# Portable gas cutting carriage for plate shops

**Who and why**
- Fabricators and shipyards cut long straight edges by hand and then grind them. They need a self-propelled carriage that runs on a track and carries one oxy-acetylene torch.
- They run and repair it themselves: wear parts must come off with hand tools.

**Cutting**
- Steel 8 to 100 mm thick, at 50 to 750 mm/min
- Square cuts 75 to 250 mm beside the track; bevels to 45° either way
- Nozzle 5 to 25 mm above the plate, adjustable while cutting
- 1.2 m of cut per track length; circles with our radius bar (two M6 screws, 94 mm apart)
- Rolls freely by hand between cuts; the flame setting survives shutting the gas

**Size and mass**
- Track at most 2 m long and 250 mm wide
- Set with accessories under 30 kg, in two loads under 20 kg each

**Loads and surroundings**
- Pulls 20 N steadily, 25 N at peak, against hoses and lead
- 140 N lift at the rear handle; 60 N sideways on the torch body
- Stands at full reach on a plate 5° out of level
- Sparks, scale and radiant heat; parts by the torch run 40 K warmer than the shop

**Connections**
- 220 V, 50 Hz, 60 W; one red button cuts motor power whatever the electronics do
- Oxygen to 5 bar, acetylene to 0.5 bar, through M16 × 1.5 quick couplings with 60° seats; fuel threads left-handed and notched to ISO 3253
- Standard cutting nozzles with a 30° seat

**Business**
- 3,000 a year; factory cost at most US$260
- We have a general machine shop and assembly line. Suppliers cover castings, forgings, plastics, rubber, sheet metal, welding, extrusions, springs, gears, electronics and finishing.

**Design reasoning**

## What the cut asks of the carriage

The pull is small and the speed very low: 20 N at 750 mm/min is 0.25 W. Steady creep, a torch that stays put and a carriage that doesn't tip matter more than power. The torch hangs outside the wheels, so mass on the arm tends to tip the carriage.

| Choice | Taken | Rejected, and why |
|---|---|---|
| Reduction | two worm stages, 30 × 34 = 1,020:1 | four spur stages of 5.65:1 can be driven backwards and need a brake |
| Release | toothed clutch, 41 N spring | a greased friction face at 13 mm radius (friction 0.1) needs 580 N for 0.75 N m |
| Arm | tube, 1.9 kg | a solid bar adds 0.9 kg, mostly outside the wheels |
| Tipping | limited reach, with a 3 kg counterweight that comes off for carrying | a 3 kg counterweight that stays on for carrying takes the carriage load to 20.4 kg, over 20 |
| Track | plate with milled grooves | formed strip needs long tooling, which the cost aim can't carry at 3,000 a year |

## A track one person can carry

The track is 1,800 × 212 × 4.76 mm. Its 72 holes of 50 mm remove 5.3 kg and leave 8.1 kg. Without them the set would weigh 34.0 kg and miss its limit.

Two grooves, 2 mm deep and 188 mm apart, guide 12 mm treads. The torch-side groove is 12.4 mm wide and steers. The other is 13 mm and takes up gauge error.

Without end stops the carriage would run off with the torch lit. At each end a 4.76 mm plate, 30 mm long and 42 mm high, is therefore welded on edge into each groove. The plates rise 12 mm past the drive axle, so the wheels meet an upright face that they can't climb. The four weigh 0.2 kg. The carriage has to be lifted on and off over them, with its counterweight off.

## Creeping at 50 mm/min

Drive wheels of 60 mm roll 188.5 mm a turn. At 750 mm/min the motor turns at 750 / 188.5 × 1,020 = 4,060 r/min, inside the bought 30 W motor's range. At 50 mm/min it turns at 271 r/min, and its 12-pulse sensor still gives 54 pulses a second for speed control.

Motor torque is 0.07 N m. At 20% overall efficiency the rims could pull 0.07 × 1,020 × 0.2 / 0.03 = 480 N, so grip and clutch set the limit. If only half of about 17 kg, counterweight included, rests on the drive wheels, 25 N needs a friction coefficient of 0.30. The treads are therefore knurled.

Steel worms run on bronze wheels in grease filled for life. The 4.8° lead angle should hold the carriage still. A 6001 bearing locates the axle; a 6301 floats at the other end, because its 37 mm bore lets the 36 mm worm wheel pass during assembly.

The castors swivel for circles and lock with wing screws for straight cuts.

## Letting go by hand

Sixty face teeth take up within 3.1 mm of track. At 25 N the clutch carries 0.75 N m, or 58 N at 13 mm radius. The 30° flanks push the teeth apart with 58 × tan 30° = 33 N, below the spring's 41 N. A lever draws the sleeve back 3.1 mm against 0.9 mm of tooth overlap, and a ball plunger holds it free.

## Holding the torch 300 mm out

The 28.6 mm tube slides through a clamp on the column, and a block slides along the tube. Rack and pinion move the bar, block and lift 37.7 mm per handwheel turn. Run right out, 16 N of block, post and torch hangs 370 mm beyond the clamp and bends the tube about 0.04 mm.

Without a counterweight, the tipping margin is then about 10.7 kg × 94 mm − 1.6 kg × 310 mm − 1.9 kg × 61 mm, or 3.9 N m, and pressing down 12 N on the slide block uses it up. A 3 kg steel counterweight therefore slides 45 mm onto the bar's inner end, where a wing screw locks it in a dimple. Its 3 kg × 240 mm adds 7.1 N m: the 11.0 N m exceeds the 9.3 N m from a 60 N push on the torch, and the slide block takes 35 N. With the bar run right in and the torch 75 mm beside the track, 9.6 N m is left the other way. Tipping is still to be tested, as these sums put the carriage's own mass midway between the wheels.

- **Bar and block:** key screws in closed keyways stop rotation and end the strokes. With the counterweight off, the bar run right out needs an estimated 0.5 N m oiled and 1.2 N m dry, or 23 and 55 N at the handwheel's rim; fitted, the counterweight balances part of that load.
- **Lift:** at 40 K warmer, the aluminium guide opens 22.2 × 40 × 11e-6 = 0.01 mm more than the steel post. Plain screws would lose their grip, so disc springs load the collars. Estimated drag is 60 N cold and 30 N warm, against 14 N of post, torch and hoses.
- **Bevel:** a 22 mm pivot turns in a slit ring. A pin in a curved slot stops it at 45° each way.

## Gas in the right order

One lever turns a cam with flats at 7, 8.3 and 9.9 mm. The fuel and preheat poppets start 0.3 mm clear, the cutting oxygen poppet 1.6 mm clear. At 45° the first two lift 1.0 mm and the third stays shut; at 90° it lifts 1.3 mm. Separate needle valves keep the flame setting.

The 3.2 mm valve ways have 2.5 times the area of the 2 mm cutting bore that 100 mm plate needs. Three hoses arch to the torch. Little slack is left at full reach with the torch lowered and bevelled, so that pose is to be tested.

## Heat, scale and mains

A plate 11 mm off the lower body's pads and a pan 11 mm off the plate shield the body. The cover's rim bulges further out and comes within 3 mm of the plate. The power board has its own closed room in the lower body, with grommets for its cables. Inlet and fuse sit on the right, away from the flame. The red button's closed contact feeds the run relay's coil, so pressing it cuts motor power without the controller.

## Materials and processes

Castings replace many welded and screwed pieces, which serves the cost aim. Flat parts are laser-cut, so they need no progressive dies.

| Pieces | Material | Process and what it asks |
|---|---|---|
| Track, end stops | S235 | laser, milled grooves, stops welded in, paint |
| Cover, lower body, gear case and lid, column, bevel bracket, torch holder | A380 | pressure die casting: draft, even walls, machined seats |
| Column clamp, slide block | A356 | gravity die casting for thick bosses; bored and slit |
| Shield plate, pan, castor forks | DC01 | laser; folded, pressed or formed |
| Board lid; panel; window | DX51D; 5052; acrylic | laser |
| Rear handle | S235 | bent rod, feet milled flat |
| Bar, post | S235 tube | sawn, machined, chromed |
| Wheels, pinions, axle, worm shaft | C45 | turned; gears hobbed, worm threaded and hardened |
| Motor worm; clutch sleeve | 16MnCr5; 42CrMo4 | turned; worm case-hardened |
| Worm wheels | phosphor bronze | turned, hobbed straight across |
| Clutch shaft, arm, lever, knob stem | S235 | turned or laser-cut, welded |
| Castor stems, counterweight; spacers, clamp nut and handle | S235; 11SMnPb30 | turned, zinc plated where exposed |
| Distributor, valve bodies | CW617N | hot forged, machined |
| Torch, unions, poppets, spindles, bushes, rack | C360 | from bar |
| Valve tails, selector lever, poppet springs | 304 | turned, bent, coiled |
| Clutch spring | spring steel | coiled |
| Selector cam | 6061-T6 | sawn extrusion |
| Handwheels, knobs | zinc | die cast |
| Gasket; poppet seats; packings | NBR; EPDM; PTFE | die-cut; moulded on; turned |
| Boards | FR4 | etched, populated, varnished |

Motor, bearings, seals, nozzle, couplings, hoses, switches and fasteners are bought.

## Building and repairing it

The axle and worm shaft are built outside the gear case. The finished drive drops into the lower body on four M6 screws, then the wheels go on. Cover, panel, castors, shield, column, arm and gas parts follow. The counterweight goes on last, once the carriage stands on its track. Distributor and torch are leak-tested before fitting.

Nozzle, hoses and valves come off with spanners. The panel lifts on four screws and unplugs. Reaching the drive takes longer: arm and gas parts come off to lighten the cover, then shield, panel, clutch knob and the cover itself. The drive wheels also need the cover off, since its rim hangs 6 mm below their tops.

## Check against the brief

| Target | Verdict |
|---|---|
| 50–750 mm/min | top speed met by ratio; 50 mm/min to be tested |
| 20 N, 25 N peak | motor and clutch suffice; wheel grip to be tested |
| 8–100 mm plate | gas ways sized for it; to be tested |
| 75–250 mm reach | met: 298 mm maximum; at 75 mm the holder clears the shield by 34 mm |
| 45° bevels | met over part of the reach; missed close in, where an inward-leaning torch's hoses meet the console, and far out, where an outward-leaning torch's tip ends at 298 − 59 = 239 mm. Question to the buyer: over what reach are bevels needed, as the brief gives 75–250 mm for square cuts only? |
| Nozzle 5–25 mm up | met: 0–31 mm upright |
| 1.2 m run | met: 1,800 − 70 for the end stops − 351 wheelbase − 50 for the wheels' radii = 1,329 mm |
| Track 2 m × 250 mm | met: 1.8 m × 212 mm |
| 30 kg; loads under 20 kg | met as drawn: 28.7 kg; 11.3 kg for the track with its end stops and the counterweight, 17.4 kg for the carriage, though the grip and tipping sums count only about 14 kg of it; the difference to be traced and both loads to be weighed |
| 140 N at handle | met by the handle: 70 N × 51 mm per leg gives about 60 MPa at the screw hole, against S235's yield of 235 MPa; the cover's deck under its screws to be tested |
| 60 N on torch body | met at full reach by the sum, with the counterweight on: pushed outward at the top of the raised body, 60 N × 155 mm = 9.3 N m stays under the 11.0 N m tipping margin; not shown for an inward push with the bar run right in, where 9.3 of 9.6 N m is used and the carriage's centre of mass must first be worked out; tipping to be tested; bevel clamp to be tested, with up to 2.6 N m on an estimated 3 N m |
| 5° slope | estimated 22° run right out with the counterweight, 11° without; to be tested |
| 220 V, 60 W | not shown: motor 55 W plus electronics 3 W leave 2 W for losses; losses to be worked out and tested |
| Gas pressures | to be leak-tested |
| Couplings, nozzle, radius bar's screws | met: M16 × 1.5 with 60° seats, fuel left-handed and notched; 30° nozzle seat; two M6 holes 2 × 47 = 94 mm apart |
| Circles | to be tested: both drive wheels are keyed to one axle, so one must slip |
| Red button, free rolling, kept flame | met by relay, clutch (3.1 mm throw against 0.9 mm overlap) and needle valves, which the selector leaves as set |
| Sparks, scale, radiant heat; 40 K warmer | shielding and lift drag to be tested |
| Hand-tool repair | met for nozzle, hoses, valves and wheels, the drive wheels only after the cover; missed for the drive's pressed bearings, which need a puller or press: the finished drive is therefore to be stocked as a spare that swaps whole on its four M6 screws, though it costs far more than a bearing. Question to the buyer: will that swap do? |
| US$260 | not costed; castings, laser-cut flats and the milled track serve it, but all pieces must be priced before release |

**Weak spots still open**
- Nothing but a label at the bar's handwheel keeps the arm from being run out with the counterweight off. The label isn't drawn and is still to be added. A stop that keeps the bar in until the counterweight is on must be designed too.
- A knock on the nozzle tip, 84 mm below the pivot, can turn the bevel. The ring needs a firmer clamp or a locking pin.
- The unthroated worm wheels have a narrower contact, so their tooth pressure and wear have to be calculated.

design.py (build123d, millimetres) builds the pieces and their assembly, and ends with product, the parts list, where each made piece names the folder of its shop programs. Its other words: bodies: what moves as one, the first standing still; joins: how the copies of a body hold; joints: a tree, each at 0 in the pose drawn; stops: copies that meet at the end of a range; couples: gears, screws, belts and cables; followers: pushed along until they touch; springs: their two ends; cables: drawn only; order: each copy with the way it comes from, and how far; show: about six seconds of the product at work; set: formed after fitting; edge: stands at a table's edge; yearly: how many are made in a year; spec: the ratings, loads, sizes and flows of such a product; drives: what moves each axis; tools: tool points with their payload. Part 1 of 4:

FILE: design.py
"""Oxy-fuel track cutting carriage. x runs across the track, y along it (castors toward -y), z up from the plate."""
import functools
from math import acos, asin, atan, cos, degrees, hypot, pi, radians, sin, tan
from typing import NamedTuple

from build123d import *


ORIGIN = (0, 0, 0)
UP, DOWN, RIGHT, LEFT, BACK, FRONT = (0, 0, 1), (0, 0, -1), (1, 0, 0), (-1, 0, 0), (0, 1, 0), (0, -1, 0)
SIDES = (-1, 1)
COARSE = {3: 0.5, 4: 0.7, 5: 0.8, 6: 1, 8: 1.25}
CLEAR = {3: 3.4, 4: 4.5, 5: 5.5, 6: 6.6, 8: 9}
PLAY = 0.04  # comes off a shaft that runs in a reamed hole
SLIP = 0.02  # comes off a shaft under a keyed or pinned hub
TIGHT = 0.02  # comes off the reamed hole of a pressed dowel
LEAD_IN = 0.4
DRAFT, DEEP_DRAFT = 1.5, 0.7
SLIT = 1.6
CENTRE_DEPTH = 2.2  # 60 degree centre holes


class Drilled(NamedTuple):
    """A drilled hole: its mouth, direction, drill and depth, and what is tapped, reamed or countersunk in it."""
    at: tuple
    along: tuple
    d: float
    depth: float
    tap: float = 0
    tap_depth: float = 0
    pitch: float = 0
    ream: float = 0
    countersink: float = 0


def tapped(at, along, size, depth):
    return Drilled(at, along, round(size - COARSE[size] + 0.01, 1), depth + 3 * COARSE[size], size, depth, COARSE[size])


def reamed(at, along, size, depth):
    return Drilled(at, along, round(size - 0.2, 1), depth, ream=size)


def polar(radius, angle):
    return radius * cos(radians(angle)), radius * sin(radians(angle))


# Track
TRACK_L, TRACK_W, TRACK_T = 1800, 212, 4.76
TRACK_START = -448  # the near end, from the carriage; cut square
GAUGE, GROOVE_DEPTH = 188, 2
GROOVES = list(zip((-GAUGE / 2, GAUGE / 2), (12.4, 13)))  # x, width: the torch's side guides, the other takes the gauge's error
TRACK_HOLE, TRACK_PITCH, TRACK_ROW, TRACK_FIRST, TRACK_COUNT = 50, 66, 52, 75, 24
TRACK_HOLES = [(row * TRACK_ROW, TRACK_FIRST + (k + abs(row) / 2) * TRACK_PITCH) for row in (-1, 0, 1) for k in range(TRACK_COUNT)]
NOTCH_W, NOTCH_L = 112, 40
RAIL_Z = TRACK_T - GROOVE_DEPTH
END_STOP_L, END_STOP_H, END_STOPS = 30, 42, (20, TRACK_L - 20)  # plates on edge in the grooves, higher than the axles; the last are their middles along the track

# Cover
COVER_L, COVER_W, COVER_R, COVER_Y, WALL = 430, 216, 38, 22, 4
RIM_Z, RIM_H, RIM_STEP = 57, 15, 3
DECK_Z, SHOULDER_R, NOSE_LEAN = 116, 17, 13
BONNET_Y, BONNET_FALL = -96, 14  # from here the deck curves down to the nose
PLATEAU_W, PLATEAU_Y, PLATEAU_R, PLATEAU_H = 164, (-158, 212), 28, 1.5
CEILING_Z = DECK_Z - PLATEAU_H - WALL
PANEL_SLOPE = 15
PANEL = Plane((0, -5, 175), RIGHT, (0, -sin(radians(PANEL_SLOPE)), cos(radians(PANEL_SLOPE))))
PANEL_W, PANEL_L, PANEL_T = 170, 104, 1.52
PANEL_SCREWS = [(x * 79, y * 46) for x in SIDES for y in SIDES]
CONSOLE_FOOT_Z, CONSOLE_BLEND = 90, 5
CONSOLE_SIDE = [(102.5, CONSOLE_FOOT_Z), (100.5, 140), (92, 194)]  # x, z
CONSOLE_TOP = (-60, 62)  # along the panel
VENTS, VENT_H = [(127.5 + 5.5 * k, 92 - 7 * k) for k in range(4)], 2  # z, length
ARCH_W, ARCH_Z, ARCH_TOP = 134, 75, 95
BULKHEAD_Y = -146
GATE_X, GATE_Y, GATE_TRAVEL, GATE_W, GATE_PAD = -20, -89, 40, 10, (62, 19)  # the clutch knob's slot, and the pad round it
BODY_SCREWS = [(side * x, y) for side in SIDES for x, y in ((89, -115), (89, 108), (88, 208))]
COVER_EARTH = (-30, 48, 176)  # in reach through the panel's opening
RADIUS_BAR_HOLES = [(side * 47, 186) for side in SIDES]

# Rear handle
HANDLE_D, HANDLE_W, HANDLE_Y, HANDLE_FOOT = 11.112, 142, 172, 30
HANDLE_RISE, HANDLE_KNEE, HANDLE_LEG, HANDLE_R = 35, 17, 18, 25
HANDLE_FLAT = 0.8
HANDLE_SCREWS = [(side * HANDLE_W / 2, y) for side in SIDES for y in (12, 24)]

# Lower body
BASE_Z, BASE_W, BASE_Y, BASE_CHIN, BASE_R = 14, 166, (-134, 228), 50, 16
FLANGE_T, FLANGE_INSET, FLANGE_FRONT = 3, WALL + 0.5, -144
BASE_TOP, BASE_DRAFT = RIM_Z + FLANGE_T, 2
POWER_BOARD, POWER_BOARD_AT = (140, 80), (0, -42, 26)
POWER_BOARD_HOLES = [(x * 65, y * 35) for x in SIDES for y in SIDES]
BOARD_T = 1.6
MAINS_PLUG, MOTOR_PLUG, CONTROL_PLUG, SENSOR_PLUG, DISPLAY_PLUG, SWITCH_PLUG = (50, 31), (40, -28), (-54, 20), (-38, 2), (14, -12), (-42, 8)  # on their boards
PARTITION_Y, PARTITION_T, BOX_LID_T = 3, 2.5, 0.91  # a wall and a lid shut the power board off from scale and dust
BOX_SCREWS = [(side * 75.5, y) for side in SIDES for y in (-105, PARTITION_Y)]
GROMMETS, GROMMET_Z, GROMMET_W, GROMMET_BORE = [at[0] for at in (MAINS_PLUG, CONTROL_PLUG, SENSOR_PLUG)], 54, 8, 5
# Inlet and fuse sit in the right wall, under the cover's overhang and far from flame and gas couplings.
SOCKET_Y, FUSE_Y, SOCKET_Z, FUSE_D = 80, 46, 38, 12
SIDE_WALL = Plane((BASE_W / 2 - (BASE_TOP - SOCKET_Z) * tan(radians(BASE_DRAFT)), 0, SOCKET_Z), BACK, (cos(radians(BASE_DRAFT)), 0, -sin(radians(BASE_DRAFT))))
SOCKET_D, SOCKET_FLANGE, SOCKET_SCREWS = 24, (31, 26, 2.5), [(side * 12, -side * 9.5) for side in SIDES]  # the D-size cut-out
BASE_EARTHS, BASE_CLIPS = [(64, 110, 26), (-66, 70, 26)], [(10, 22, 24), (-48, 22, 24)]

# Heat shield
SHIELD_T, SHIELD_GAP, SHIELD_PAD_X, SHIELD_SPOT_D, SHIELD_BOLT_Z, SHIELD_BOLTS = 2.28, 11, -100, 15, 49, (18, 122)
PLATE_Y, PLATE_Z, PLATE_LIP_Y, PLATE_LIP = (-76, 200), (13, 107), (-70, 94), 8
PAN_Y, PAN_Z, PAN_R, PAN_EDGE_R = (-66, 198), (18, 101), 14, 5

# Castors
CASTOR_Y, CASTOR_TRAIL, CASTOR_D, TREAD, TREAD_EDGE = -163, 16, 40, 12, 0.5
CASTOR_Z = RAIL_Z + CASTOR_D / 2
FORK_T, FORK_GAP, FORK_TOP, FORK_BEND = 1.9, 16, 53, 1.9
STEM_D, STEM_L, LOCK_Z, LOCK_GROOVE = 10, 28, 76, 6  # slackened by two turns, the wing screw still keeps the stem in
LOCK_PAD_X = 106

# Worm drive, 30 x 34 = 1020 : 1; 4060 r/min at the motor gives 750 mm/min
MODULE, PRESSURE_ANGLE, BACKLASH = 1, 20, 0.12
FIRST_TEETH, SECOND_TEETH, WORM_D = 30, 34, 12
WORM_LEAD = pi * MODULE
WORM_ANGLE = degrees(atan(MODULE / WORM_D))
WORM_TIP, WORM_ROOT, WORM_NECK = WORM_D / 2 + MODULE, WORM_D / 2 - 1.25 * MODULE, 4.5
WORM_GAP = 0.66  # the thread's groove at its root
WORM_L = 18
WHEEL_D, AXLE_Y = 60, 172
AXLE_Z = RAIL_Z + WHEEL_D / 2
UPRIGHT_X, UPRIGHT_Y = 2, AXLE_Y - (WORM_D + MODULE * SECOND_TEETH) / 2
MOTOR_X, MOTOR_Z = UPRIGHT_X + (WORM_D + MODULE * FIRST_TEETH) / 2, 56
MOTOR_D, MOTOR_L, MOTOR_PILOT, MOTOR_SHAFT, MOTOR_SQUARE, MOTOR_FLANGE = 55, 97, 22, 6, 47, 5
MOTOR_SCREWS = [(MOTOR_X + x * MOTOR_SQUARE / 2, MOTOR_Z + z * MOTOR_SQUARE / 2) for x in SIDES for z in SIDES]
WORM_HUB, WORM_PIN = 10, 4
FIRST_FACE, FIRST_L, FIRST_BORE = 8, 16, 8
SECOND_FACE, SECOND_HUB, WHEEL_FLOAT = 10, 6, 0.5
DOGS, DOG_ANGLE, DOG_TIP, DOG_RECESS = 60, 60, 0.45, (24, 1)  # pointed face teeth, one for each 3.1 mm of track; tip and recess are measured from their pitch plane
LOWER_BEARING_Z, UPPER_BEARING_Z = 12.5, 77
AXLE_D, AXLE_JOURNAL, AXLE_MID_D, AXLE_END_D, AXLE_BEARING_X, WHEEL_HUB_X = 12, 12.5, 15, 10, 52, 85
AXLE_END_X = GAUGE / 2 + TREAD / 2 - 0.5
FIXED_BEARING, FREE_BEARING = (28, 8), (37, 12)  # a 6001 locates the axle on the left; a 6301 floats on the right, in a bore that lets the worm wheel through
CLUTCH_FACE_X = UPRIGHT_X - SECOND_FACE / 2 - SECOND_HUB
SLEEVE_D, SLEEVE_L, SLEEVE_NECK, SLEEVE_HEAD = 28, 17, 23, 3.5
SPRING_CLIP_X, SPRING_WASHER_T = -45, 2.5
# The spring gives 41 N engaged and 51 N free; at 25 N of pull the teeth part with 33 N at most.
CLUTCH_SPRING = dict(wire=1.8, outer=24, active_coils=3, free_length=29, fitted_length=CLUTCH_FACE_X - SLEEVE_L - SPRING_CLIP_X - SPRING_WASHER_T)
SHIFT_ARM, SHIFT_ARM_T, SHIFT_ARM_Z = 30, 4.76, 48.5
SHIFT_Y = AXLE_Y + SHIFT_ARM
LEVER_L, LEVER_T, LEVER_Z, DETENT_R = SHIFT_Y - GATE_Y, 4.76, 95, 60
LEVER_ANGLE = degrees(asin(GATE_TRAVEL / 2 / LEVER_L))  # each way from the middle
SHIFT_PIN_X = GATE_X + SHIFT_ARM * sin(radians(LEVER_ANGLE))
SHIFT_FOOT_Z, SHIFT_PIN, SHIFT_GAP = 20, 4, 1  # engaged, the pin stands clear of the sleeve
SLEEVE_THROW = 2 * (SHIFT_PIN_X - GATE_X) - SHIFT_GAP  # 3.1, for teeth that overlap by 0.9

# Gear case
CASE_W, CASE_Y, CASE_Z, CASE_R, CASE_FLOOR = 110, (122, 216), (8, 85), 6, 3.5
MOTOR_FACE_Y, CASE_BOSS_X, SEAL_LEAD = 123.3, 70, 0.6
CASE_LUGS, LUG_T = [(side * 64, y) for side in SIDES for y in (137, 204)], 6
LID_SCREWS, LID_DOWELS = [(side * 48.5, y) for side in SIDES for y in (143, 199)], [(-30, 128.3), (25, 210.2)]
GASKET_T, LID_T = 1, 4
LID_Z = CASE_Z[1] + 0.85 * GASKET_T

# Panel
BUTTONS, STOP_BUTTON, BUTTON_D = [(-38, -29), (-7, -29), (23, -29), (52, -29), (52, 21)], (52, -4), 12
TOGGLES, LAMPS = [(-66, 20), (-66, -16)], [(-38, 22), (-38, -7)]
READOUT_AT, READOUT = (10, 14), (40, 23)
DISPLAY_BOARD, DISPLAY_BOARD_X, DISPLAY_GAP = (124, 76), 10, 10
DISPLAY_BOARD_HOLES, PANEL_EARTH, PANEL_PLUG = [(-47, 33), (67, 33), (-47, -17), (67, -17)], (-57.5, -35), (-57.5, 2)

# Column and cross bar
COLUMN_Y, COLUMN_D, COLUMN_H, COLUMN_FLANGE, COLUMN_FLANGE_T = 143, 38, 98, 66, 6
COLUMN_SCREWS = [polar(26, 45 + 90 * k) for k in range(4)]
SPIGOT_D, SPIGOT_L = 28, 14
BAR_Y, BAR_Z, BAR_X, BAR_L, BAR_D, BAR_WALL = 193, 185, -385, 580, 28.575, 6.35
BAR_BORE, BAR_SLEEVE_R = 28.68, 20.5
BAR_RANGE, BLOCK_RANGE, LIFT_RANGE = (-60, 100), (-80, 100), (-80, 16)  # run right out, the carriage stands at 22 degrees with its counterweight and at 11 without
COUNTERWEIGHT_D, COUNTERWEIGHT_L, COUNTERWEIGHT_BORE, COUNTERWEIGHT_SCREW = 70, 107, 45, 20  # 3 kg; the last two are its bore's depth and the screw's distance from the mouth
COUNTERWEIGHT_DIMPLE = (6.4, 3)  # in the bar, for the screw's end
KEY_D, KEY_L, KEY_DOG = 6, 10, (4, 3.25)  # ISO 4028
KEY_X, KEYWAY_W, KEYWAY_DEPTH = 16, KEY_DOG[0] + 0.1, 3
CLAMP_HALF, CLAMP_Z, CLAMP_R, CLAMP_LUG = 34, (-30, 18), 24, 30
PINION_TILT, PINION_TEETH, PINION_SHIFT, PINION_FACE, PINION_SHAFT, PINION_PILOT = 35, 12, 0.35, 16, 8, 6
PINION_R = MODULE * (PINION_TEETH / 2 + PINION_SHIFT)  # from the pinion's axis to the rack's pitch line
PINION_AXIS = Vector(0, sin(radians(PINION_TILT)), cos(radians(PINION_TILT)))
TEETH_SIDE = Vector(0, -PINION_AXIS.Z, PINION_AXIS.Y)
PINION_AT = TEETH_SIDE * (BAR_D / 2 - MODULE + PINION_R)
PINION_ROOM, PINION_BOSS_R, BUSH_THREAD, BUSH_L, BUSH_HEAD, BUSH_AF = 15, 11, 16, 6, 3, 19.05
PINION_FLOOR = -PINION_FACE / 2 - 0.1
CROSS_BOSS, LIFT_BOSS = 33, BUSH_L - PINION_FLOOR
PINCH_R, PINCH_T = 26, 15  # the lugs that draw the bar's guides shut
HANDWHEEL_D, HANDWHEEL_HUB, HANDWHEEL_H, HANDWHEEL_PIN = 44, 17, 29, 6
HUB_GAP = BUSH_HEAD + 0.3

# Slide block, post and bevel head
BLOCK_X, BLOCK_HALF = -264, 26
POST_Y, POST_D, POST_WALL, POST_Z, POST_L = 146, 22.225, 4.763, 121, 171
POST_BORE, POST_SOCKET, POST_PIN = 22.33, 16, 8
GUIDE_Z, GUIDE_R, GUIDE_LUGS, GUIDE_LUG_Y, GUIDE_LUG_R = (-48, 14), 16, (-39, 7), 24, 6
GUIDE_CUTS, GUIDE_CUT_BACK = (-30, -2), 8  # two saw cuts free a collar at each end of the guide; the pinion's housing between them stays whole
RACK_W, RACK_H, RACK_SEAT, RACK_Z, RACK_L, RACK_END = 7.938, 6.35, 9.4, 17, 152, 7
RACK_GROOVE = 8  # the rack is let into the post, and is its key
LIFT_PINION = Vector(0, POST_Y - BAR_Y - (RACK_SEAT + RACK_H - MODULE + PINION_R), -16)
RACK_SCREWS = (RACK_Z + RACK_END, BAR_Z + GUIDE_LUGS[1] + GUIDE_LUG_R - LIFT_RANGE[0] - POST_Z + 2.7)  # the upper head is the lift's stop
PIVOT_Z, PIVOT_D, PIVOT_R, PIVOT_HALF, BEVEL = 99, 22, 18, 9, 45
BEVEL_LUG_ANGLE, BEVEL_LUG_R, STOP_R = 52, 22, 14.5
TORCH_Y, TORCH_D, TORCH_Z, TORCH_L, TORCH_AF, TORCH_HEAD = 76, 30, 66, 76, 31.75, 8
HOLDER_R, HOLDER_Z, HOLDER_LUG, COLLAR_L = 19.5, (-14, 12), 24, 8
TICK_STEP, TICK_D, TICK_L = 5, 0.794, 2
NOZZLE_TIP_Z, SEAT_Z, SEAT_R, SEAT_ANGLE = 15, (13, 31), 8.5, 15  # 30 degree three-land nozzle seat
TORCH_PORT_R, TORCH_PORTS = 10.2, (205, 325, 85)  # fuel, cutting oxygen, preheat oxygen

# Gas: M12 x 1.25 unions and M16 x 1.5 inlets, all with 60 degree seats; those for fuel are left-handed and notched, as ISO 3253 has it
DISTRIBUTOR_TURN, DISTRIBUTOR_SEAT = -30, 14
BLOCK_W, BLOCK_L, BLOCK_H, RISER_Z = 32, 62, 26, 20
LINES = (-20, 0, 20)  # fuel, cutting oxygen, preheat oxygen
POPPET_SEAT, POPPET_D, POPPET_HEAD, CHAMBER_D, SPRING_FLOOR = 3.5, 6, (4.2, 6), 11, 21
THROAT_D, THROAT_FLOOR, THROAT_LEAD, SEAT_MOUTH = 6.6, -7.5, 3.048, 9.2  # the stem's ring passes the outlet untouched; the seat is a 90 degree cone
STEM_RING, SEAT_BORE, SEAT_T = (3.3, 1.5), 4.6, 2  # the ring is squeezed 17 per cent
POPPET_SPRING = dict(wire=1, outer=7.4, active_coils=6, free_length=18.5, fitted_length=SPRING_FLOOR - POPPET_HEAD[1])  # 19 N shut, 35 N open
CAM_X, CAM_L, CAM_FLATS, CAM_STEP, CAM_PIN_Y = -26.5, 49.6, (7, 8.3, 9.9), 45, 10
POPPET_GAPS = (0.3, 1.6)  # the cutting oxygen opens one step later
SELECTOR_D, SELECTOR_Y, SELECTOR_R, SELECTOR_H = 7.938, (32, -44.5), 12, 62
WASHER_D, WASHER_T, WASHER_SEAT = 15.5, 1.5, BLOCK_W / 2 - 0.7  # DIN 7603 rings, each centred in a recess
INLET_AF, CAP_AF = 17.462, 15.875
UNION_D, UNION_PITCH, UNION_AF, UNION_L, UNION_GRIP = 12, 1.25, 14.287, 15, 7
NIPPLE_L, NIPPLE_SPIGOT, NIPPLE_NECK, TAIL_D, TAIL_COLLAR, VALVE_SOCKET = 18, 5, 10.4, 7, 5, 8.5
VALVE_Z, VALVE_FOOT, VALVE_ARM = 60, 12, 20
KNOB_X, KNOB_D, KNOB_H = 29, 28, 11
HOSE_D, FERRULE_Z, FERRULE_L = 13, 10, 18


# ---------------------------------------------------------------- features

def outline(points, plane=Plane.XY):
    """A polygon; a third number rounds that corner."""
    with BuildSketch(plane) as sketch:
        turn = sum(a[0] * b[1] - b[0] * a[1] for a, b in zip(points, [*points[1:], points[0]]))
        Polygon(*[tuple(p[:2]) for p in (points if turn > 0 else points[::-1])], align=None)
        for x, y, radius in (p for p in points if len(p) == 3):
            fillet(sketch.vertices().sort_by_distance((x, y, 0))[0], radius)
    return sketch.sketch


def corners(xs, ys, radius=0):
    return [(x, y, radius) if radius else (x, y) for x, y in ((xs[0], ys[0]), (xs[1], ys[0]), (xs[1], ys[1]), (xs[0], ys[1]))]


def about(middle, width):
    return middle - width / 2, middle + width / 2


def grown(span, by):
    return span[0] - by, span[1] + by


def level(z):
    return Plane.XY.offset(z)


def slot(a, b, width, plane=Plane.XY):
    with BuildSketch(plane) as sketch:
        SlotCenterPoint(((a[0] + b[0]) / 2, (a[1] + b[1]) / 2), b, width)
    return sketch.sketch


def hexagon(across, z=0):
    return outline([polar(across / 2 / cos(pi / 6), 60 * k) for k in range(6)], level(z))


def double_flat(d, across, plane):
    with BuildSketch(plane) as sketch:
        Circle(d / 2)
        Rectangle(across, 2 * d, mode=Mode.INTERSECT)
    return sketch.sketch


def turned(profile, at=ORIGIN, along=UP, mode=Mode.ADD):
    """Revolves (radius, height) points about an axis; both ends are closed to it."""
    frame = Plane(at, z_dir=along)
    closed = [(0, profile[0][1])] * (profile[0][0] > 0) + list(profile) + [(0, profile[-1][1])] * (profile[-1][0] > 0)
    return revolve(outline(closed, Plane(at, frame.x_dir, -frame.y_dir)), Axis(at, along), mode=mode)


def bored(profile, at=ORIGIN, along=UP):
    turned(profile, at, along, Mode.SUBTRACT)


def centred(profile):
    """A turned shaft with a centre hole in its upper end."""
    turned(profile)
    bored([(0, -CENTRE_DEPTH), (CENTRE_DEPTH * tan(pi / 6), 0)], (0, 0, profile[-1][1]))


def steps(start, *runs, lead=LEAD_IN):
    """The profile of a stepped shaft from runs of (diameter, end), with both ends chamfered; a negative lead suits a bore."""
    points = []
    for d, end in runs:
        points += [(d / 2, start), (d / 2, end)]
        start = end
    if not lead:
        return points
    (r0, z0), (r1, z1) = points[0], points[-1]
    return [(r0 - lead, z0), (r0, z0 + abs(lead)), *points[1:-1], (r1, z1 - abs(lead)), (r1 - lead, z1)]


def through(d, start, end):
    return steps(start, (d, end), lead=-LEAD_IN)


def boss(at, d, length, along=UP, mode=Mode.ADD, draft=DRAFT):
    """A cast boss, d across at its free end, that widens toward its root."""
    turned([(d / 2, 0), (d / 2 + length * tan(radians(draft)), length)], at, along, mode)


def barrel(at, radius, half, along=RIGHT):
    """A cast round that lies across the parting, with draft toward both ends."""
    turned([(radius, -half, 1), (radius + half * tan(radians(DRAFT)), 0), (radius, half, 1)], at, along)


def drill(holes):
    cuts = []
    for hole in holes:
        r, full = hole.d / 2, hole.depth
        wide = max(hole.tap, hole.ream, hole.d) / 2
        mouth = [(hole.countersink / 2, 0), (wide, hole.countersink / 2 - wide)] if hole.countersink else [(wide, 0)]
        middle = [(wide, hole.tap_depth), (r, hole.tap_depth)] if hole.tap else [(wide, full)] if hole.ream else []
        cuts.append(turned([*mouth, *middle, (r, full), (0, full + 0.6 * r)], hole.at, hole.along, Mode.PRIVATE))
    add(cuts, mode=Mode.SUBTRACT)


def gear_outline(teeth, shift=0.0, plane=Plane.XY):
    """Involute teeth, the first on +x."""
    angle, pitch_r = radians(PRESSURE_ANGLE), MODULE * teeth / 2
    base, tip, root = pitch_r * cos(angle), pitch_r + MODULE * (1 + shift), pitch_r - MODULE * (1.25 - shift)
    at_base = (MODULE * (pi / 2 + 2 * shift * tan(angle)) - BACKLASH) / (2 * pitch_r) + tan(angle) - angle
    low = max(base, root)
    flank = [(r, degrees(at_base - tan(acos(base / r)) + acos(base / r))) for r in (low, (low + tip) / 2, tip)]
    with BuildSketch(plane) as sketch:
        with BuildLine():
            for k in range(teeth):
                middle, foot = 360 * k / teeth, flank[0][1]
                for side in SIDES:
                    ThreePointArc(*[polar(r, middle + side * half) for r, half in flank])
                    if low > root:
                        Line(polar(root, middle + side * foot), polar(low, middle + side * foot))
                Line(polar(tip, middle - flank[2][1]), polar(tip, middle + flank[2][1]))
                Line(polar(root, middle + foot), polar(root, middle + 360 / teeth - foot))
        make_face()
    return sketch.sketch


def rack_gaps(places, plane):
    """Tooth gaps along the plane's x; the pitch line is its x axis."""
    slope, half = tan(radians(PRESSURE_ANGLE)), pi * MODULE / 4
    heights = (-1.25 * MODULE, 1.2 * MODULE)
    comb = [(x + side * (half + h * slope), h) for x in places for side in SIDES for h in heights[::side]]
    return outline([*comb, (comb[-1][0], 3 * MODULE), (comb[0][0], 3 * MODULE)], plane)


def worm_thread(middle):
    """Cuts a single-start, right-hand worm thread about z; the groove crosses +x at this height."""
    top = WORM_TIP + 0.2
    wide = WORM_GAP / 2 + (top - WORM_ROOT) * tan(radians(PRESSURE_ANGLE))
    section = outline([(WORM_ROOT, -WORM_GAP / 2), (top, -wide), (top, wide), (WORM_ROOT, WORM_GAP / 2)], Plane.XZ)
    one_turn = sweep(section, Edge.make_helix(WORM_LEAD, WORM_LEAD, WORM_D / 2), is_frenet=True, mode=Mode.PRIVATE)
    for k in range(-4, 4):
        add(one_turn.moved(Location((0, 0, middle + k * WORM_LEAD))), mode=Mode.SUBTRACT)


def keyway(width, reach, span):
    """A broached keyway on +x."""
    extrude(outline(corners((0, reach), about(0, width)), level(span[0])), span[1] - span[0], mode=Mode.SUBTRACT)


def on_panel(x, y, z=0.0):
    return tuple(PANEL.from_local_coords((x, y, z)))


def on_side_wall(y, z=0.0):
    return tuple(SIDE_WALL.from_local_coords((y, z)))


# ---------------------------------------------------------------- track, body and shield

TRACK_OUTLINE = [(-TRACK_W / 2, 0, 2), (TRACK_W / 2, 0, 2), (TRACK_W / 2, TRACK_L, 2), (NOTCH_W / 2, TRACK_L, 2), (NOTCH_W / 2, TRACK_L - NOTCH_L, 4),
                 (-NOTCH_W / 2, TRACK_L - NOTCH_L, 4), (-NOTCH_W / 2, TRACK_L, 2), (-TRACK_W / 2, TRACK_L, 2)]


def make_track():
    with BuildPart() as track:
        with BuildSketch():
            add(outline(TRACK_OUTLINE))
            with Locations(*TRACK_HOLES):
                Circle(TRACK_HOLE / 2, mode=Mode.SUBTRACT)
        extrude(amount=TRACK_T)
        for x, width in GROOVES:
            extrude(outline(corners(about(x, width), (0, TRACK_L)), level(RAIL_Z)), GROOVE_DEPTH, mode=Mode.SUBTRACT)
    return track.part


def make_end_stop():
    """It stands on the groove's floor, z = 0."""
    half = END_STOP_L / 2
    with BuildPart() as stop:
        extrude(outline([(-half, 0), (half, 0), (half, END_STOP_H, 4), (-half, END_STOP_H, 4)], Plane.YZ), TRACK_T / 2, both=True)
    return stop.part


def cover_plan(inset, z, nose=0.0):
    front, rear = about(COVER_Y, COVER_L - 2 * inset)
    return outline(corners(about(0, COVER_W - 2 * inset), (front + nose, rear), COVER_R - inset), level(z))


def console_form(inset):
    (_, y0, z0), (_, y1, z1) = on_panel(0, CONSOLE_TOP[0] + 0.65 * inset, -inset), on_panel(0, CONSOLE_TOP[1] - 0.5 * inset, -inset)
    profile = [(-74 + inset, CONSOLE_FOOT_Z), (102 - inset, CONSOLE_FOOT_Z), (92 - 0.9 * inset, 162 - 0.55 * inset, 44 - inset), (y1, z1, 14 - inset), (y0, z0, 10 - inset)]
    with BuildPart() as console:
        extrude(outline(profile, Plane.YZ), COVER_W / 2, both=True)
        with BuildSketch(Plane.XZ):
            with BuildLine():
                left, right = [ThreePointArc(*[(side * (x - inset), z) for x, z in CONSOLE_SIDE]) for side in SIDES]
                Line(left @ 0, right @ 0)
                Line(left @ 1, right @ 1)
            make_face()
        extrude(amount=COVER_L / 2, both=True, mode=Mode.INTERSECT)
        fillet([e for e in console.edges() if abs(e.center().X) > PANEL_W / 2 and e.center().Z > CONSOLE_FOOT_Z + 1], 6 - inset)
    return console.part


def under_bonnet(top):
    """Keeps what lies under the deck's curve."""
    front, rear = about(COVER_Y, COVER_L)
    with BuildSketch(Plane.YZ) as side:
        with BuildLine():
            TangentArc((BONNET_Y, top), (front, top - BONNET_FALL), tangent=(-1, 0))
            Polyline((front, top - BONNET_FALL), (front, 0), (rear, 0), (rear, top), (BONNET_Y, top))
        make_face()
    extrude(side.sketch, COVER_W, both=True, mode=Mode.INTERSECT)


@functools.cache
def cover_form(inset):
    """The cover's outside, or with an inset of one wall the room in it."""
    top = DECK_Z - PLATEAU_H - inset
    with BuildPart() as rim:
        extrude(cover_plan(inset, RIM_Z), RIM_H - inset, taper=2)
        fillet(rim.edges().group_by(Axis.Z)[-1], 1 if inset else 2.5)
    with BuildPart() as form:
        loft([cover_plan(RIM_STEP + inset, RIM_Z + 6), cover_plan(RIM_STEP + 2.5 + inset, top + 1, NOSE_LEAN)], ruled=True)
        under_bonnet(top)
        fillet([e for e in form.edges() if min((e @ 0).Z, (e @ 1).Z) > ARCH_Z and (e.center() - Vector(0, BONNET_Y, top)).length > 1], SHOULDER_R - inset)
        add(rim.part)
        add(console_form(inset))
        if not inset:
            fillet(form.edges(Select.NEW), CONSOLE_BLEND)
    return form.part


def gate_slot(centres, width, z):
    return slot(*[(x, GATE_Y) for x in about(GATE_X, centres)], width, level(z))


@functools.cache
def cover_skin():
    with BuildPart() as skin:
        extrude(outline(corners(about(0, PLATEAU_W), PLATEAU_Y, PLATEAU_R), level(DECK_Z + 1)), -BONNET_FALL, taper=-15)
        under_bonnet(DECK_Z)
        add(cover_form(0))
        extrude(gate_slot(*GATE_PAD, DECK_Z - 0.5), 1.5, taper=30)
        for side in SIDES:  # pads for the castors' wing screws
            face = Plane((side * LOCK_PAD_X, CASTOR_Y, LOCK_Z), (0, side, 0), (side, 0, 0.04))
            extrude(outline([(-7, -7), (7, -7), (6, 6.5, 5.5), (-6, 6.5, 5.5)], face), -7)
    return skin.part


@functools.cache
def cover_room():
    with BuildPart() as room:
        add(cover_form(WALL))
        bulkhead = [(BULKHEAD_Y - 1, RIM_Z), (BULKHEAD_Y + 1, RIM_Z), (BULKHEAD_Y + 2.3, DECK_Z), (BULKHEAD_Y - 2.3, DECK_Z)]
        extrude(outline(bulkhead, Plane.YZ), COVER_W / 2, both=True, mode=Mode.SUBTRACT)
        for side in SIDES:
            x = side * GAUGE / 2
            extrude(slot((x, CASTOR_Y), (x + side * 12, CASTOR_Y - 4), 15.5, level(RIM_Z)), DECK_Z - RIM_Z, taper=-DEEP_DRAFT, mode=Mode.SUBTRACT)
            core = turned([(STEM_D / 2 - 0.4, 0), (STEM_D / 2 - 1.4, DECK_Z - RIM_Z)], (x, CASTOR_Y, RIM_Z), mode=Mode.PRIVATE)
            add([core & cover_form(WALL), core.split(level(RIM_Z + STEM_L + 2), Keep.BOTTOM)])
        for x, y in BODY_SCREWS:
            boss((x, y, BASE_TOP), 8, DECK_Z - RIM_Z, mode=Mode.SUBTRACT, draft=DEEP_DRAFT)
            extrude(slot((x, y), (1.25 * x, y), 2.4, level(BASE_TOP + 1)), DECK_Z - RIM_Z, taper=-DEEP_DRAFT, mode=Mode.SUBTRACT)
        for x, y in [(x, COLUMN_Y + y) for x, y in COLUMN_SCREWS] + RADIUS_BAR_HOLES:
            boss((x, y, DECK_Z - 12), 12, 10, mode=Mode.SUBTRACT)
        for x, y in PANEL_SCREWS:
            boss(on_panel(x, y, -7), 8, 8, mode=Mode.SUBTRACT)
        boss(COVER_EARTH, 9, 12, mode=Mode.SUBTRACT)
    return room.part


@functools.cache
def cover_windows():
    """The openings that the die's upper half forms."""
    with BuildPart() as windows:
        extrude(outline(corners(about(0, PANEL_W - 17), about(PANEL.origin.Y, 81), 6), level(150)), 45, taper=-2)
        extrude(gate_slot(GATE_TRAVEL - 2.4, GATE_W, CEILING_Z - 1), 8, taper=-3)
    return windows.part


@functools.cache
def cover_arch():
    """The front handle's opening."""
    with BuildPart() as arch:
        for y, shrink in ((-196, 0), (-166, 1.2)):
            with BuildSketch(Plane.XZ.offset(-y)) as sketch:
                half, low = ARCH_W / 2 + 6 - 3 * shrink, ARCH_Z + shrink
                with BuildLine():
                    ThreePointArc((half, low), (0, ARCH_TOP + 1 - shrink), (-half, low))
                    Line((-half, low), (half, low))
                make_face()
                fillet(sketch.vertices(), 3.5 - shrink)
        loft(ruled=True)
    return arch.part


@functools.cache
def cover_vents():
    with BuildPart() as vents:
        for z, length in VENTS:
            extrude(slot((-length / 2, z), (length / 2, z), VENT_H + 0.4, Plane.XZ.offset(72)), -13, taper=2)
    return vents.part


COVER_HOLES = [
    *[tapped((x, y, BASE_TOP), UP, 4, 11) for x, y in BODY_SCREWS],
    *[reamed((side * GAUGE / 2, CASTOR_Y, RIM_Z), UP, STEM_D, STEM_L + 2)._replace(countersink=STEM_D + 1) for side in SIDES],
    *[tapped((side * (LOCK_PAD_X + 0.2), CASTOR_Y, LOCK_Z), (-side, 0, 0), 5, 10) for side in SIDES],
    *[tapped((x, y, DECK_Z), DOWN, 6, 14.5) for x, y in [(x, COLUMN_Y + y) for x, y in COLUMN_SCREWS] + RADIUS_BAR_HOLES],
    *[tapped(on_panel(x, y), tuple(-PANEL.z_dir), 3, 9) for x, y in PANEL_SCREWS],
    *[Drilled((x, HANDLE_Y + y, DECK_Z), DOWN, CLEAR[4], 6) for x, y in HANDLE_SCREWS],
    tapped(COVER_EARTH, UP, 4, 7),
]


def make_cover():
    with BuildPart() as cover:
        add(cover_skin())
        for room in (cover_room(), cover_windows(), cover_arch(), cover_vents()):
            add(room, mode=Mode.SUBTRACT)
        drill(COVER_HOLES)
    return cover.part


def tray_form(inset):
    with BuildPart() as tray:
        extrude(outline(corners(about(0, BASE_W - 2 * inset), grown(BASE_Y, -inset), BASE_R - inset), level(BASE_TOP)), BASE_Z + inset - BASE_TOP, taper=BASE_DRAFT)
        fillet(tray.edges().group_by(Axis.Z)[0], 2 if inset else 3)
        chin = [(BASE_Y[0] - 10, RIM_Z + 5), (BASE_Y[0] + BASE_CHIN, BASE_Z - 1), (BASE_Y[0] - 10, BASE_Z - 1)]
        extrude(outline([(y + 1.6 * inset, z) for y, z in chin], Plane.YZ), BASE_W, both=True, mode=Mode.SUBTRACT)
    return tray.part


@functools.cache
def base_skin():
    with BuildPart() as skin:
        with BuildSketch(level(BASE_TOP)):
            add(cover_plan(FLANGE_INSET, 0))
            add(outline(corners(about(0, COVER_W), (FLANGE_FRONT, COVER_L))), mode=Mode.INTERSECT)
        extrude(amount=-FLANGE_T)
        add(tray_form(0))
        for y in SHIELD_BOLTS:
            face = Plane((SHIELD_PAD_X - 0.6, y, SHIELD_BOLT_Z), FRONT, (-1, 0, -0.03))
            extrude(outline([(-7.5, -8, 7), (7.5, -8, 7), (8.2, 9), (-8.2, 9)], face), -20)
    return skin.part


def grommet_outline(width, plane):
    """A U about the grommet's bore that ends under the lid."""
    half, top = width / 2, BASE_TOP - GROMMET_Z
    return outline([(-half, -half, half - 0.1), (half, -half, half - 0.1), (half + 0.2, top), (-half - 0.2, top)], plane)


@functools.cache
def base_room():
    """The inside of the lower body, with the openings for gear case, axle and wheels."""
    with BuildPart() as room:
        add(tray_form(WALL))
        for x, y in CASE_LUGS:
            boss((x, y, AXLE_Z - LUG_T / 2), 12, 14, DOWN, Mode.SUBTRACT)
        for x, y in POWER_BOARD_HOLES:
            boss(Vector(POWER_BOARD_AT) + (x, y, 0), 7, 10, DOWN, Mode.SUBTRACT)
        for at in (*BASE_EARTHS, *BASE_CLIPS):
            boss(at, 9, 10, DOWN, Mode.SUBTRACT)
        extrude(outline(corners(about(0, BASE_W), about(PARTITION_Y, PARTITION_T)), level(BASE_TOP)), BASE_Z - BASE_TOP, taper=-DEEP_DRAFT, mode=Mode.SUBTRACT)
        for x, y in BOX_SCREWS:
            extrude(slot((x, y), (1.1 * x, y), 7, level(BASE_TOP)), BASE_Z - BASE_TOP, taper=-DEEP_DRAFT, mode=Mode.SUBTRACT)
        for x in GROMMETS:
            extrude(grommet_outline(GROMMET_W, Plane((x, PARTITION_Y, GROMMET_Z), RIGHT, FRONT)), PARTITION_T, both=True)
        extrude(outline(corners(about(0, CASE_W + 1), grown(CASE_Y, 0.5), CASE_R), level(BASE_Z - 1)), WALL + 2, taper=-3)
        extrude(outline(corners(about(0, 2 * CASE_BOSS_X + 4), about(AXLE_Y, 37), 3), level(BASE_Z - 1)), WALL + 2, taper=-3)
        notch = [(AXLE_Y - 7, AXLE_Z - 7.5, 6.5), (AXLE_Y + 7, AXLE_Z - 7.5, 6.5), (AXLE_Y + 8.5, BASE_TOP), (AXLE_Y - 8.5, BASE_TOP)]
        extrude(outline(notch, Plane.YZ), BASE_W / 2 + 3, both=True)
        for side in SIDES:
            extrude(outline(corners(about(side * (BASE_W / 2 + 16), 30), about(AXLE_Y, 44), 3), level(RIM_Z)), FLANGE_T)
    return room.part


BASE_HOLES = [
    *[Drilled((x, y, BASE_TOP), DOWN, CLEAR[4], FLANGE_T + 1) for x, y in BODY_SCREWS],
    *[tapped((x, y, AXLE_Z - LUG_T / 2), DOWN, 6, 18) for x, y in CASE_LUGS],
    *[tapped(tuple(Vector(POWER_BOARD_AT) + (x, y, 0)), DOWN, 3, 7.5) for x, y in POWER_BOARD_HOLES],
    *[tapped((SHIELD_PAD_X, y, SHIELD_BOLT_Z), RIGHT, 8, 24) for y in SHIELD_BOLTS],
    *[tapped(at, DOWN, 4, 7) for at in BASE_EARTHS],
    *[tapped(at, DOWN, 3, 6.5) for at in BASE_CLIPS],
    *[tapped((x, y, BASE_TOP), DOWN, 3, 7) for x, y in BOX_SCREWS],
    *[Drilled(on_side_wall(y), tuple(-SIDE_WALL.z_dir), d, WALL + 1) for y, d in ((SOCKET_Y, SOCKET_D), (FUSE_Y, FUSE_D + 0.3))],
    *[tapped(on_side_wall(SOCKET_Y + y, z), tuple(-SIDE_WALL.z_dir), 3, WALL + 2) for y, z in SOCKET_SCREWS],
]


def make_lower_body():
    with BuildPart() as base:
        add(base_skin())
        add(base_room(), mode=Mode.SUBTRACT)
        for y in SHIELD_BOLTS:  # spot faces
            bored(steps(0, (SHIELD_SPOT_D, 3), lead=0), (SHIELD_PAD_X, y, SHIELD_BOLT_Z), LEFT)
        drill(BASE_HOLES)
    return base.part


def make_board_lid():
    with BuildPart() as lid:
        extrude(outline(corners(about(0, BASE_W), (BASE_Y[0], PARTITION_Y + 5), 4)), BOX_LID_T)
        with Locations(*BOX_SCREWS):
            Hole(CLEAR[3] / 2)
    return lid.part


HANDLE_HOLES = [tapped((x, y, HANDLE_FLAT - HANDLE_D / 2), UP, 4, 12) for x, y in HANDLE_SCREWS]


def make_rear_handle():
    knee = HANDLE_KNEE * tan(radians(HANDLE_RISE / 2))
    rise = Vector(0, *polar(1, HANDLE_RISE))
    with BuildPart() as handle:
        with BuildLine() as path:
            tops = []
            for side in SIDES:
                heel = Vector(side * HANDLE_W / 2, HANDLE_FOOT, 0)
                shin = heel + (0, knee, 0) + rise * knee
                tops.append(shin + rise * (HANDLE_LEG + HANDLE_R) - Vector(side * HANDLE_R, 0, 0))
                Line((heel.X, 0, 0), heel)
                TangentArc(heel, shin, tangent=BACK)
                Line(shin, shin + rise * HANDLE_LEG)
                TangentArc(shin + rise * HANDLE_LEG, tops[-1], tangent=rise)
            Line(*tops)
        with BuildSketch(Plane((-HANDLE_W / 2, 0, 0), z_dir=BACK)):
            Circle(HANDLE_D / 2)
        sweep(path=path.wire())
        split(bisect_by=level(HANDLE_FLAT - HANDLE_D / 2))
        drill(HANDLE_HOLES)
    return handle.part


PLATE_OUTLINE = [(PLATE_Y[0], PLATE_Z[0], 10), (PLATE_Y[1], PLATE_Z[0], 10), (PLATE_Y[1], PLATE_Z[1] - 6, 10), (PLATE_LIP_Y[1], PLATE_Z[1] - 6),
                 (PLATE_LIP_Y[1], PLATE_Z[1] - 2 * SHIELD_T), (PLATE_LIP_Y[0], PLATE_Z[1] - 2 * SHIELD_T), (PLATE_LIP_Y[0], PLATE_Z[1] - 6), (PLATE_Y[0], PLATE_Z[1] - 6, 5)]


def make_shield_plate():
    """Its inner face is x = 0."""
    top, t = PLATE_Z[1], SHIELD_T
    with BuildPart() as plate:
        extrude(outline(PLATE_OUTLINE, Plane.YZ), -t)
        lip = [(-t, top - 3 * t), (0, top - 3 * t), (0, top - t, t), (PLATE_LIP, top - t), (PLATE_LIP, top), (-t, top, 2 * t)]
        extrude(outline(lip, Plane.XZ.offset(-PLATE_LIP_Y[1])), PLATE_LIP_Y[1] - PLATE_LIP_Y[0])
        drill(Drilled((0, y, SHIELD_BOLT_Z), LEFT, CLEAR[8], t) for y in SHIELD_BOLTS)
    return plate.part


def pan_form(grow, rim=0.5):
    """The inside of the shield's pan, or grown by one thickness its outside; the shield plate is z = 0."""
    with BuildPart() as form:
        extrude(outline(corners(about(0, PAN_Y[1] - PAN_Y[0] + 2 * (grow - SHIELD_T)), about(0, PAN_Z[1] - PAN_Z[0] + 2 * (grow - SHIELD_T)), PAN_R + grow), level(rim)), SHIELD_GAP + grow - rim)
        fillet(form.edges().group_by(Axis.Z)[-1], PAN_EDGE_R + grow)
    return form.part


PAN_HOLES = [(sum(PAN_Y) / 2 - y, SHIELD_BOLT_Z - sum(PAN_Z) / 2) for y in SHIELD_BOLTS]


def make_shield_pan():
    with BuildPart() as pan:
        add(pan_form(SHIELD_T))
        add(pan_form(0), mode=Mode.SUBTRACT)
        with Locations(*PAN_HOLES):
            Hole(CLEAR[8] / 2)
    return pan.part


SPACER, SPACER_BORE = steps(0, (14, SHIELD_GAP)), 8.5


def make_shield_spacer():
    with BuildPart() as spacer:
        turned(SPACER)
        Hole(SPACER_BORE / 2)
    return spacer.part


# ---------------------------------------------------------------- castors

FORK_DROP, FORK_HOLES = FORK_TOP - CASTOR_Z, (6.1, 5.2)
FORK_CHEEK = [(12, -5), (10, -16, 12), (-CASTOR_TRAIL + 3, -FORK_DROP - 9.5, 8), (-CASTOR_TRAIL - 11, -FORK_DROP - 4, 7), (-12, -10, 8), (-12, -5)]  # y, z


def make_castor_fork():
    """Its top is z = 0."""
    inner, outer, low = FORK_GAP / 2, FORK_GAP / 2 + FORK_T, -2 * FORK_DROP
    with BuildPart() as fork:
        channel = [(-outer, low), (-inner, low), (-inner, -FORK_T, FORK_BEND), (inner, -FORK_T, FORK_BEND), (inner, low), (outer, low), (outer, 0, FORK_BEND + FORK_T), (-outer, 0, FORK_BEND + FORK_T)]
        extrude(outline(channel, Plane.XZ), 2 * CASTOR_TRAIL, both=True)
        extrude(outline([(FORK_CHEEK[0][0], 1), *FORK_CHEEK, (FORK_CHEEK[-1][0], 1)], Plane.YZ), FORK_GAP, both=True, mode=Mode.INTERSECT)
        drill([Drilled(ORIGIN, DOWN, FORK_HOLES[0], FORK_T), Drilled((-outer, -CASTOR_TRAIL, -FORK_DROP), RIGHT, FORK_HOLES[1], 2 * outer)])
    return fork.part


STEM_SEAT = RIM_Z - FORK_TOP
STEM_BODY = [(6, 0), (15.5, STEM_SEAT), (STEM_D - 0.06, LOCK_Z - FORK_TOP - 2.75), (LOCK_GROOVE, LOCK_Z - FORK_TOP + 2.75), (STEM_D - 0.06, STEM_SEAT + STEM_L)]
STEM_HEAD = (9, 2)  # riveted over under the fork


def make_castor_stem():
    with BuildPart() as stem:
        turned(steps(-FORK_T - STEM_HEAD[1], (STEM_HEAD[0], -FORK_T), *STEM_BODY))
    return stem.part


CASTOR_HUB = FORK_GAP / 2 - 0.1
CASTOR_WHEEL = [(7, -CASTOR_HUB), (7, -TREAD / 2), *steps(-TREAD / 2, (CASTOR_D, TREAD / 2), lead=TREAD_EDGE), (7, TREAD / 2), (7, CASTOR_HUB)]
CASTOR_WHEEL_BORE = through(8, -CASTOR_HUB, CASTOR_HUB)
CASTOR_BUSH, CASTOR_BUSH_BORE = steps(-FORK_GAP / 2, (8 - 0.06, FORK_GAP / 2), lead=0.3), 5.1


def make_castor_wheel():
    with BuildPart() as wheel:
        turned(CASTOR_WHEEL)
        bored(CASTOR_WHEEL_BORE)
    return wheel.part


def make_castor_bush():
    with BuildPart() as bush:
        turned(CASTOR_BUSH)
        Hole(CASTOR_BUSH_BORE / 2)
    return bush.part


# ---------------------------------------------------------------- panel and boards

PANEL_OUTLINE = corners(about(0, PANEL_W), about(0, PANEL_L), 5)
PANEL_WINDOW = corners(about(READOUT_AT[0], READOUT[0]), about(READOUT_AT[1], READOUT[1]), 1)
PANEL_HOLES = [(at, d) for places, d in ((PANEL_SCREWS, CLEAR[3]), ([*BUTTONS, STOP_BUTTON], BUTTON_D + 0.2), (TOGGLES, 6.2), (LAMPS, 3.2)) for at in places]
FILTER_OUTLINE, FILTER_T = corners(about(0, READOUT[0] + 8), about(0, READOUT[1] + 8), 2), 1


def make_panel():
    with BuildPart() as panel:
        with BuildSketch():
            add(outline(PANEL_OUTLINE))
            add(outline(PANEL_WINDOW), mode=Mode.SUBTRACT)
            for at, d in PANEL_HOLES:
                with Locations(at):
                    Circle(d / 2, mode=Mode.SUBTRACT)
        extrude(amount=PANEL_T)
    return panel.part


def make_readout_window():
    with BuildPart() as window:
        extrude(outline(FILTER_OUTLINE), FILTER_T)
    return window.part


def bare_board(size, middle, holes):
    with BuildPart() as board:
        extrude(outline(corners(about(middle, size[0]), about(0, size[1]))), BOARD_T)
        with Locations(*holes):
            Hole(3.2 / 2)
    return board.part


def make_display_board():
    return bare_board(DISPLAY_BOARD, DISPLAY_BOARD_X, DISPLAY_BOARD_HOLES)


def make_power_board():
    with BuildPart() as board:
        add(bare_board(POWER_BOARD, 0, POWER_BOARD_HOLES))
        with Locations(MAINS_PLUG, MOTOR_PLUG), GridLocations(7.92, 0, 2, 1):  # JST VH pins
            Hole(1.7 / 2)
    return board.part


# ---------------------------------------------------------------- worm drive and clutch

def case_plan(z, inset=0.0):
    return outline(corners(about(0, CASE_W - 2 * inset), grown(CASE_Y, -inset), CASE_R - inset), level(z))


CASE_MOUTH = corners(about(0, CASE_W - 9), (CASE_Y[0] + 7, CASE_Y[1] - 4.5), 3)


def case_skin():
    """It parts at the axle's height."""
    with BuildPart() as skin:
        for z in CASE_Z:
            extrude(case_plan(AXLE_Z), z - AXLE_Z, taper=1)
        turned(steps(-CASE_BOSS_X, (FIXED_BEARING[0] + 2 * WALL, 0), (FREE_BEARING[0] + 2 * WALL, CASE_BOSS_X), lead=0), (0, AXLE_Y, AXLE_Z), RIGHT)
        for x, y in CASE_LUGS:
            extrude(slot((x * 0.7, y), (x, y), 14, level(AXLE_Z)), LUG_T / 2, both=True, taper=3)
    return skin.part


def case_room():
    floor = CASE_Z[0] + CASE_FLOOR
    with BuildPart() as room:
        extrude(outline(CASE_MOUTH, level(CASE_Z[1])), floor - CASE_Z[1], taper=1.1)
        fillet(room.edges().group_by(Axis.Z)[0], 1.2)
        for places, d in ((LID_SCREWS, 8), (LID_DOWELS, 6.4)):
            for x, y in places:
                boss((x, y, CASE_Z[1]), d, CASE_Z[1] - CASE_Z[0], DOWN, Mode.SUBTRACT, DEEP_DRAFT)
        boss((UPRIGHT_X, UPRIGHT_Y, LOWER_BEARING_Z + LOWER_SEAT), 24, 8, DOWN, Mode.SUBTRACT)
        boss((GATE_X, SHIFT_Y, SHIFT_FOOT_Z), 12.4, 10, DOWN, Mode.SUBTRACT)
    return room.part


def axle_seat(d, *shoulder):
    """For a bearing and its seal, from the inside outward."""
    return [*steps(45, *shoulder, (d, CASE_BOSS_X - SEAL_LEAD), lead=0), (d / 2 + SEAL_LEAD, CASE_BOSS_X)]


AXLE_SEATS = axle_seat(FIXED_BEARING[0] - 0.01, (24.6, AXLE_BEARING_X)), axle_seat(FREE_BEARING[0] + 0.02)  # M7 and G7
AXLE_CLIP_X, CLIP_GROOVE, BORE_GROOVE = AXLE_BEARING_X + FIXED_BEARING[1], 1.1, (29.4, 1.3)  # DIN 471 and 472
FREE_BEARING_X = AXLE_CLIP_X - FREE_BEARING[1]
CASE_HOLES = [
    *[Drilled((x, y, AXLE_Z - LUG_T / 2), UP, CLEAR[6], LUG_T + 1) for x, y in CASE_LUGS],
    *[tapped((x, y, CASE_Z[1]), DOWN, 4, 9) for x, y in LID_SCREWS],
    *[reamed((x, y, CASE_Z[1]), DOWN, 3 - TIGHT, 5.5) for x, y in LID_DOWELS],
    *[tapped((x, MOTOR_FACE_Y, z), BACK, 4, 8.5) for x, z in MOTOR_SCREWS],
]
SHIFT_FOOT_HOLE = reamed((GATE_X, SHIFT_Y, SHIFT_FOOT_Z), DOWN, 8, 7.5)
LOWER_SEAT_D, LOWER_SEAT, WORM_SEAT_RELIEF = 18.99, 5, 14
UPPER_SEAT_D, UPPER_SEAT = 19.01, 6.3  # the upper bearing floats: the gasket's squeeze can't load it, and the lid lifts off


def small_bearing_seat(d, depth):
    """For a 626 bearing, from the mouth inward, with a relief under the inner ring."""
    return [(d / 2 + LEAD_IN, 0), *steps(LEAD_IN, (d, depth), (WORM_SEAT_RELIEF, depth + 1), lead=0)]


def make_gear_case():
    with BuildPart() as case:
        add(case_skin())
        add(case_room(), mode=Mode.SUBTRACT)
        split(bisect_by=Plane((0, MOTOR_FACE_Y, 0), z_dir=BACK))
        for seat, along in zip(AXLE_SEATS, (LEFT, RIGHT)):
            bored(seat, (0, AXLE_Y, AXLE_Z), along)
        bored(steps(0, BORE_GROOVE, lead=0), (-AXLE_CLIP_X, AXLE_Y, AXLE_Z), LEFT)
        bored([(MOTOR_PILOT / 2 + LEAD_IN, 0), (MOTOR_PILOT / 2, LEAD_IN), (MOTOR_PILOT / 2, 8)], (MOTOR_X, MOTOR_FACE_Y, MOTOR_Z), BACK)
        bored(small_bearing_seat(LOWER_SEAT_D, LOWER_SEAT), (UPRIGHT_X, UPRIGHT_Y, LOWER_BEARING_Z + LOWER_SEAT), DOWN)
        drill([SHIFT_FOOT_HOLE, *CASE_HOLES])
    return case.part

LID_OUTLINE = corners(about(0, CASE_W - 2), (MOTOR_FACE_Y + 0.3, CASE_Y[1] - 1), 5)
# The plunger holds the lever with 2.9 N m, against 1.5 N m from the clutch spring; 10 N at the knob moves it.
PLUNGER_D, PLUNGER_L, PLUNGER_BALL, PLUNGER_OUT = 8, 16, 4.5, 1.3
PLUNGER_AT = (GATE_X, SHIFT_Y - DETENT_R, LEVER_Z - 0.4)
LID_HOLES = [
    *[Drilled((x, y, LID_Z), UP, CLEAR[4], LID_T + 1) for x, y in LID_SCREWS],
    *[reamed((x, y, LID_Z), UP, 3.03, LID_T + 1) for x, y in LID_DOWELS],
    reamed((GATE_X, SHIFT_Y, UPPER_BEARING_Z), UP, 8, LEVER_Z - UPPER_BEARING_Z + 1)._replace(countersink=8.8),
    tapped(PLUNGER_AT, DOWN, PLUNGER_D, 14),
]


def lid_casting():
    with BuildPart() as casting:
        extrude(outline(LID_OUTLINE, level(LID_Z)), LID_T, taper=3)
        boss((UPRIGHT_X, UPRIGHT_Y, UPPER_BEARING_Z), 26, 10)
        boss((GATE_X, SHIFT_Y, UPPER_BEARING_Z), 14, 10)
        boss((GATE_X, SHIFT_Y, LEVER_Z - 0.5), 14, 8, DOWN)
        boss(PLUNGER_AT, 2 * PLUNGER_D, 8, DOWN)
    return casting.part


def make_gear_lid():
    with BuildPart() as lid:
        add(lid_casting())
        bored(small_bearing_seat(UPPER_SEAT_D, UPPER_SEAT), (UPRIGHT_X, UPRIGHT_Y, UPPER_BEARING_Z))
        drill(LID_HOLES)
    return lid.part


GASKET_OPENING, GASKET_BAY = corners(about(0, CASE_W - 24), (CASE_Y[0] + 11.5, CASE_Y[1] - 10.5), 4), corners(about(GATE_X, 17), (CASE_Y[1] - 10.5, SHIFT_Y + 8.5), 2)
GASKET_WINDOW = [*GASKET_OPENING[:3], *GASKET_BAY[1:], GASKET_BAY[0], GASKET_OPENING[3]]
GASKET_HOLES = [(at, d) for places, d in ((LID_SCREWS, CLEAR[4]), (LID_DOWELS, 3.1)) for at in places]


def make_lid_gasket():
    with BuildPart() as gasket:
        with BuildSketch():
            add(outline(LID_OUTLINE))
            add(outline(GASKET_WINDOW), mode=Mode.SUBTRACT)
            for at, d in GASKET_HOLES:
                with Locations(at):
                    Circle(d / 2, mode=Mode.SUBTRACT)
        extrude(amount=GASKET_T)
    return gasket.part


MOTOR_WORM = steps(-WORM_L / 2 - WORM_HUB, (2 * WORM_NECK, -WORM_L / 2), (2 * WORM_TIP, WORM_L / 2))
MOTOR_WORM_BORE = through(MOTOR_SHAFT, MOTOR_WORM[0][1], WORM_L / 2)
WORM_PIN_Z = MOTOR_WORM[0][1] + WORM_PIN
MOTOR_WORM_HOLES = [Drilled((WORM_NECK, 0, WORM_PIN_Z), LEFT, 2, 2 * WORM_NECK + 1)]


def make_motor_worm():
    with BuildPart() as worm:
        turned(MOTOR_WORM)
        worm_thread(0)
        bored(MOTOR_WORM_BORE)
        drill(MOTOR_WORM_HOLES)
    return worm.part


WORM_JOURNAL = 6.008  # ground to m5, and pressed into the 626 bearings, whose C3 clearance allows for it
FIRST_Z = MOTOR_Z - FIRST_FACE / 2
FIRST_KEY = (2, 10, FIRST_Z + FIRST_L / 2, FIRST_BORE / 2 - 1.2)  # DIN 6885: width, length, middle, floor of the seat
WORM_SHAFT = steps(LOWER_BEARING_Z, (WORM_JOURNAL, LOWER_BEARING_Z + 6), (2 * WORM_NECK, AXLE_Z - WORM_L / 2), (2 * WORM_TIP, AXLE_Z + WORM_L / 2), (2 * WORM_NECK + 0.4, FIRST_Z),
                   (FIRST_BORE - SLIP, FIRST_Z + FIRST_L), (7.6, FIRST_Z + FIRST_L + 0.9), (FIRST_BORE - SLIP, UPPER_BEARING_Z), (WORM_JOURNAL, UPPER_BEARING_Z + 6))


def key_ends(width, length, middle, floor):
    """The centres of a key seat's ends, on its floor; it lies on the +x side of a shaft along z."""
    return [(floor, 0, z) for z in about(middle, length - width)]
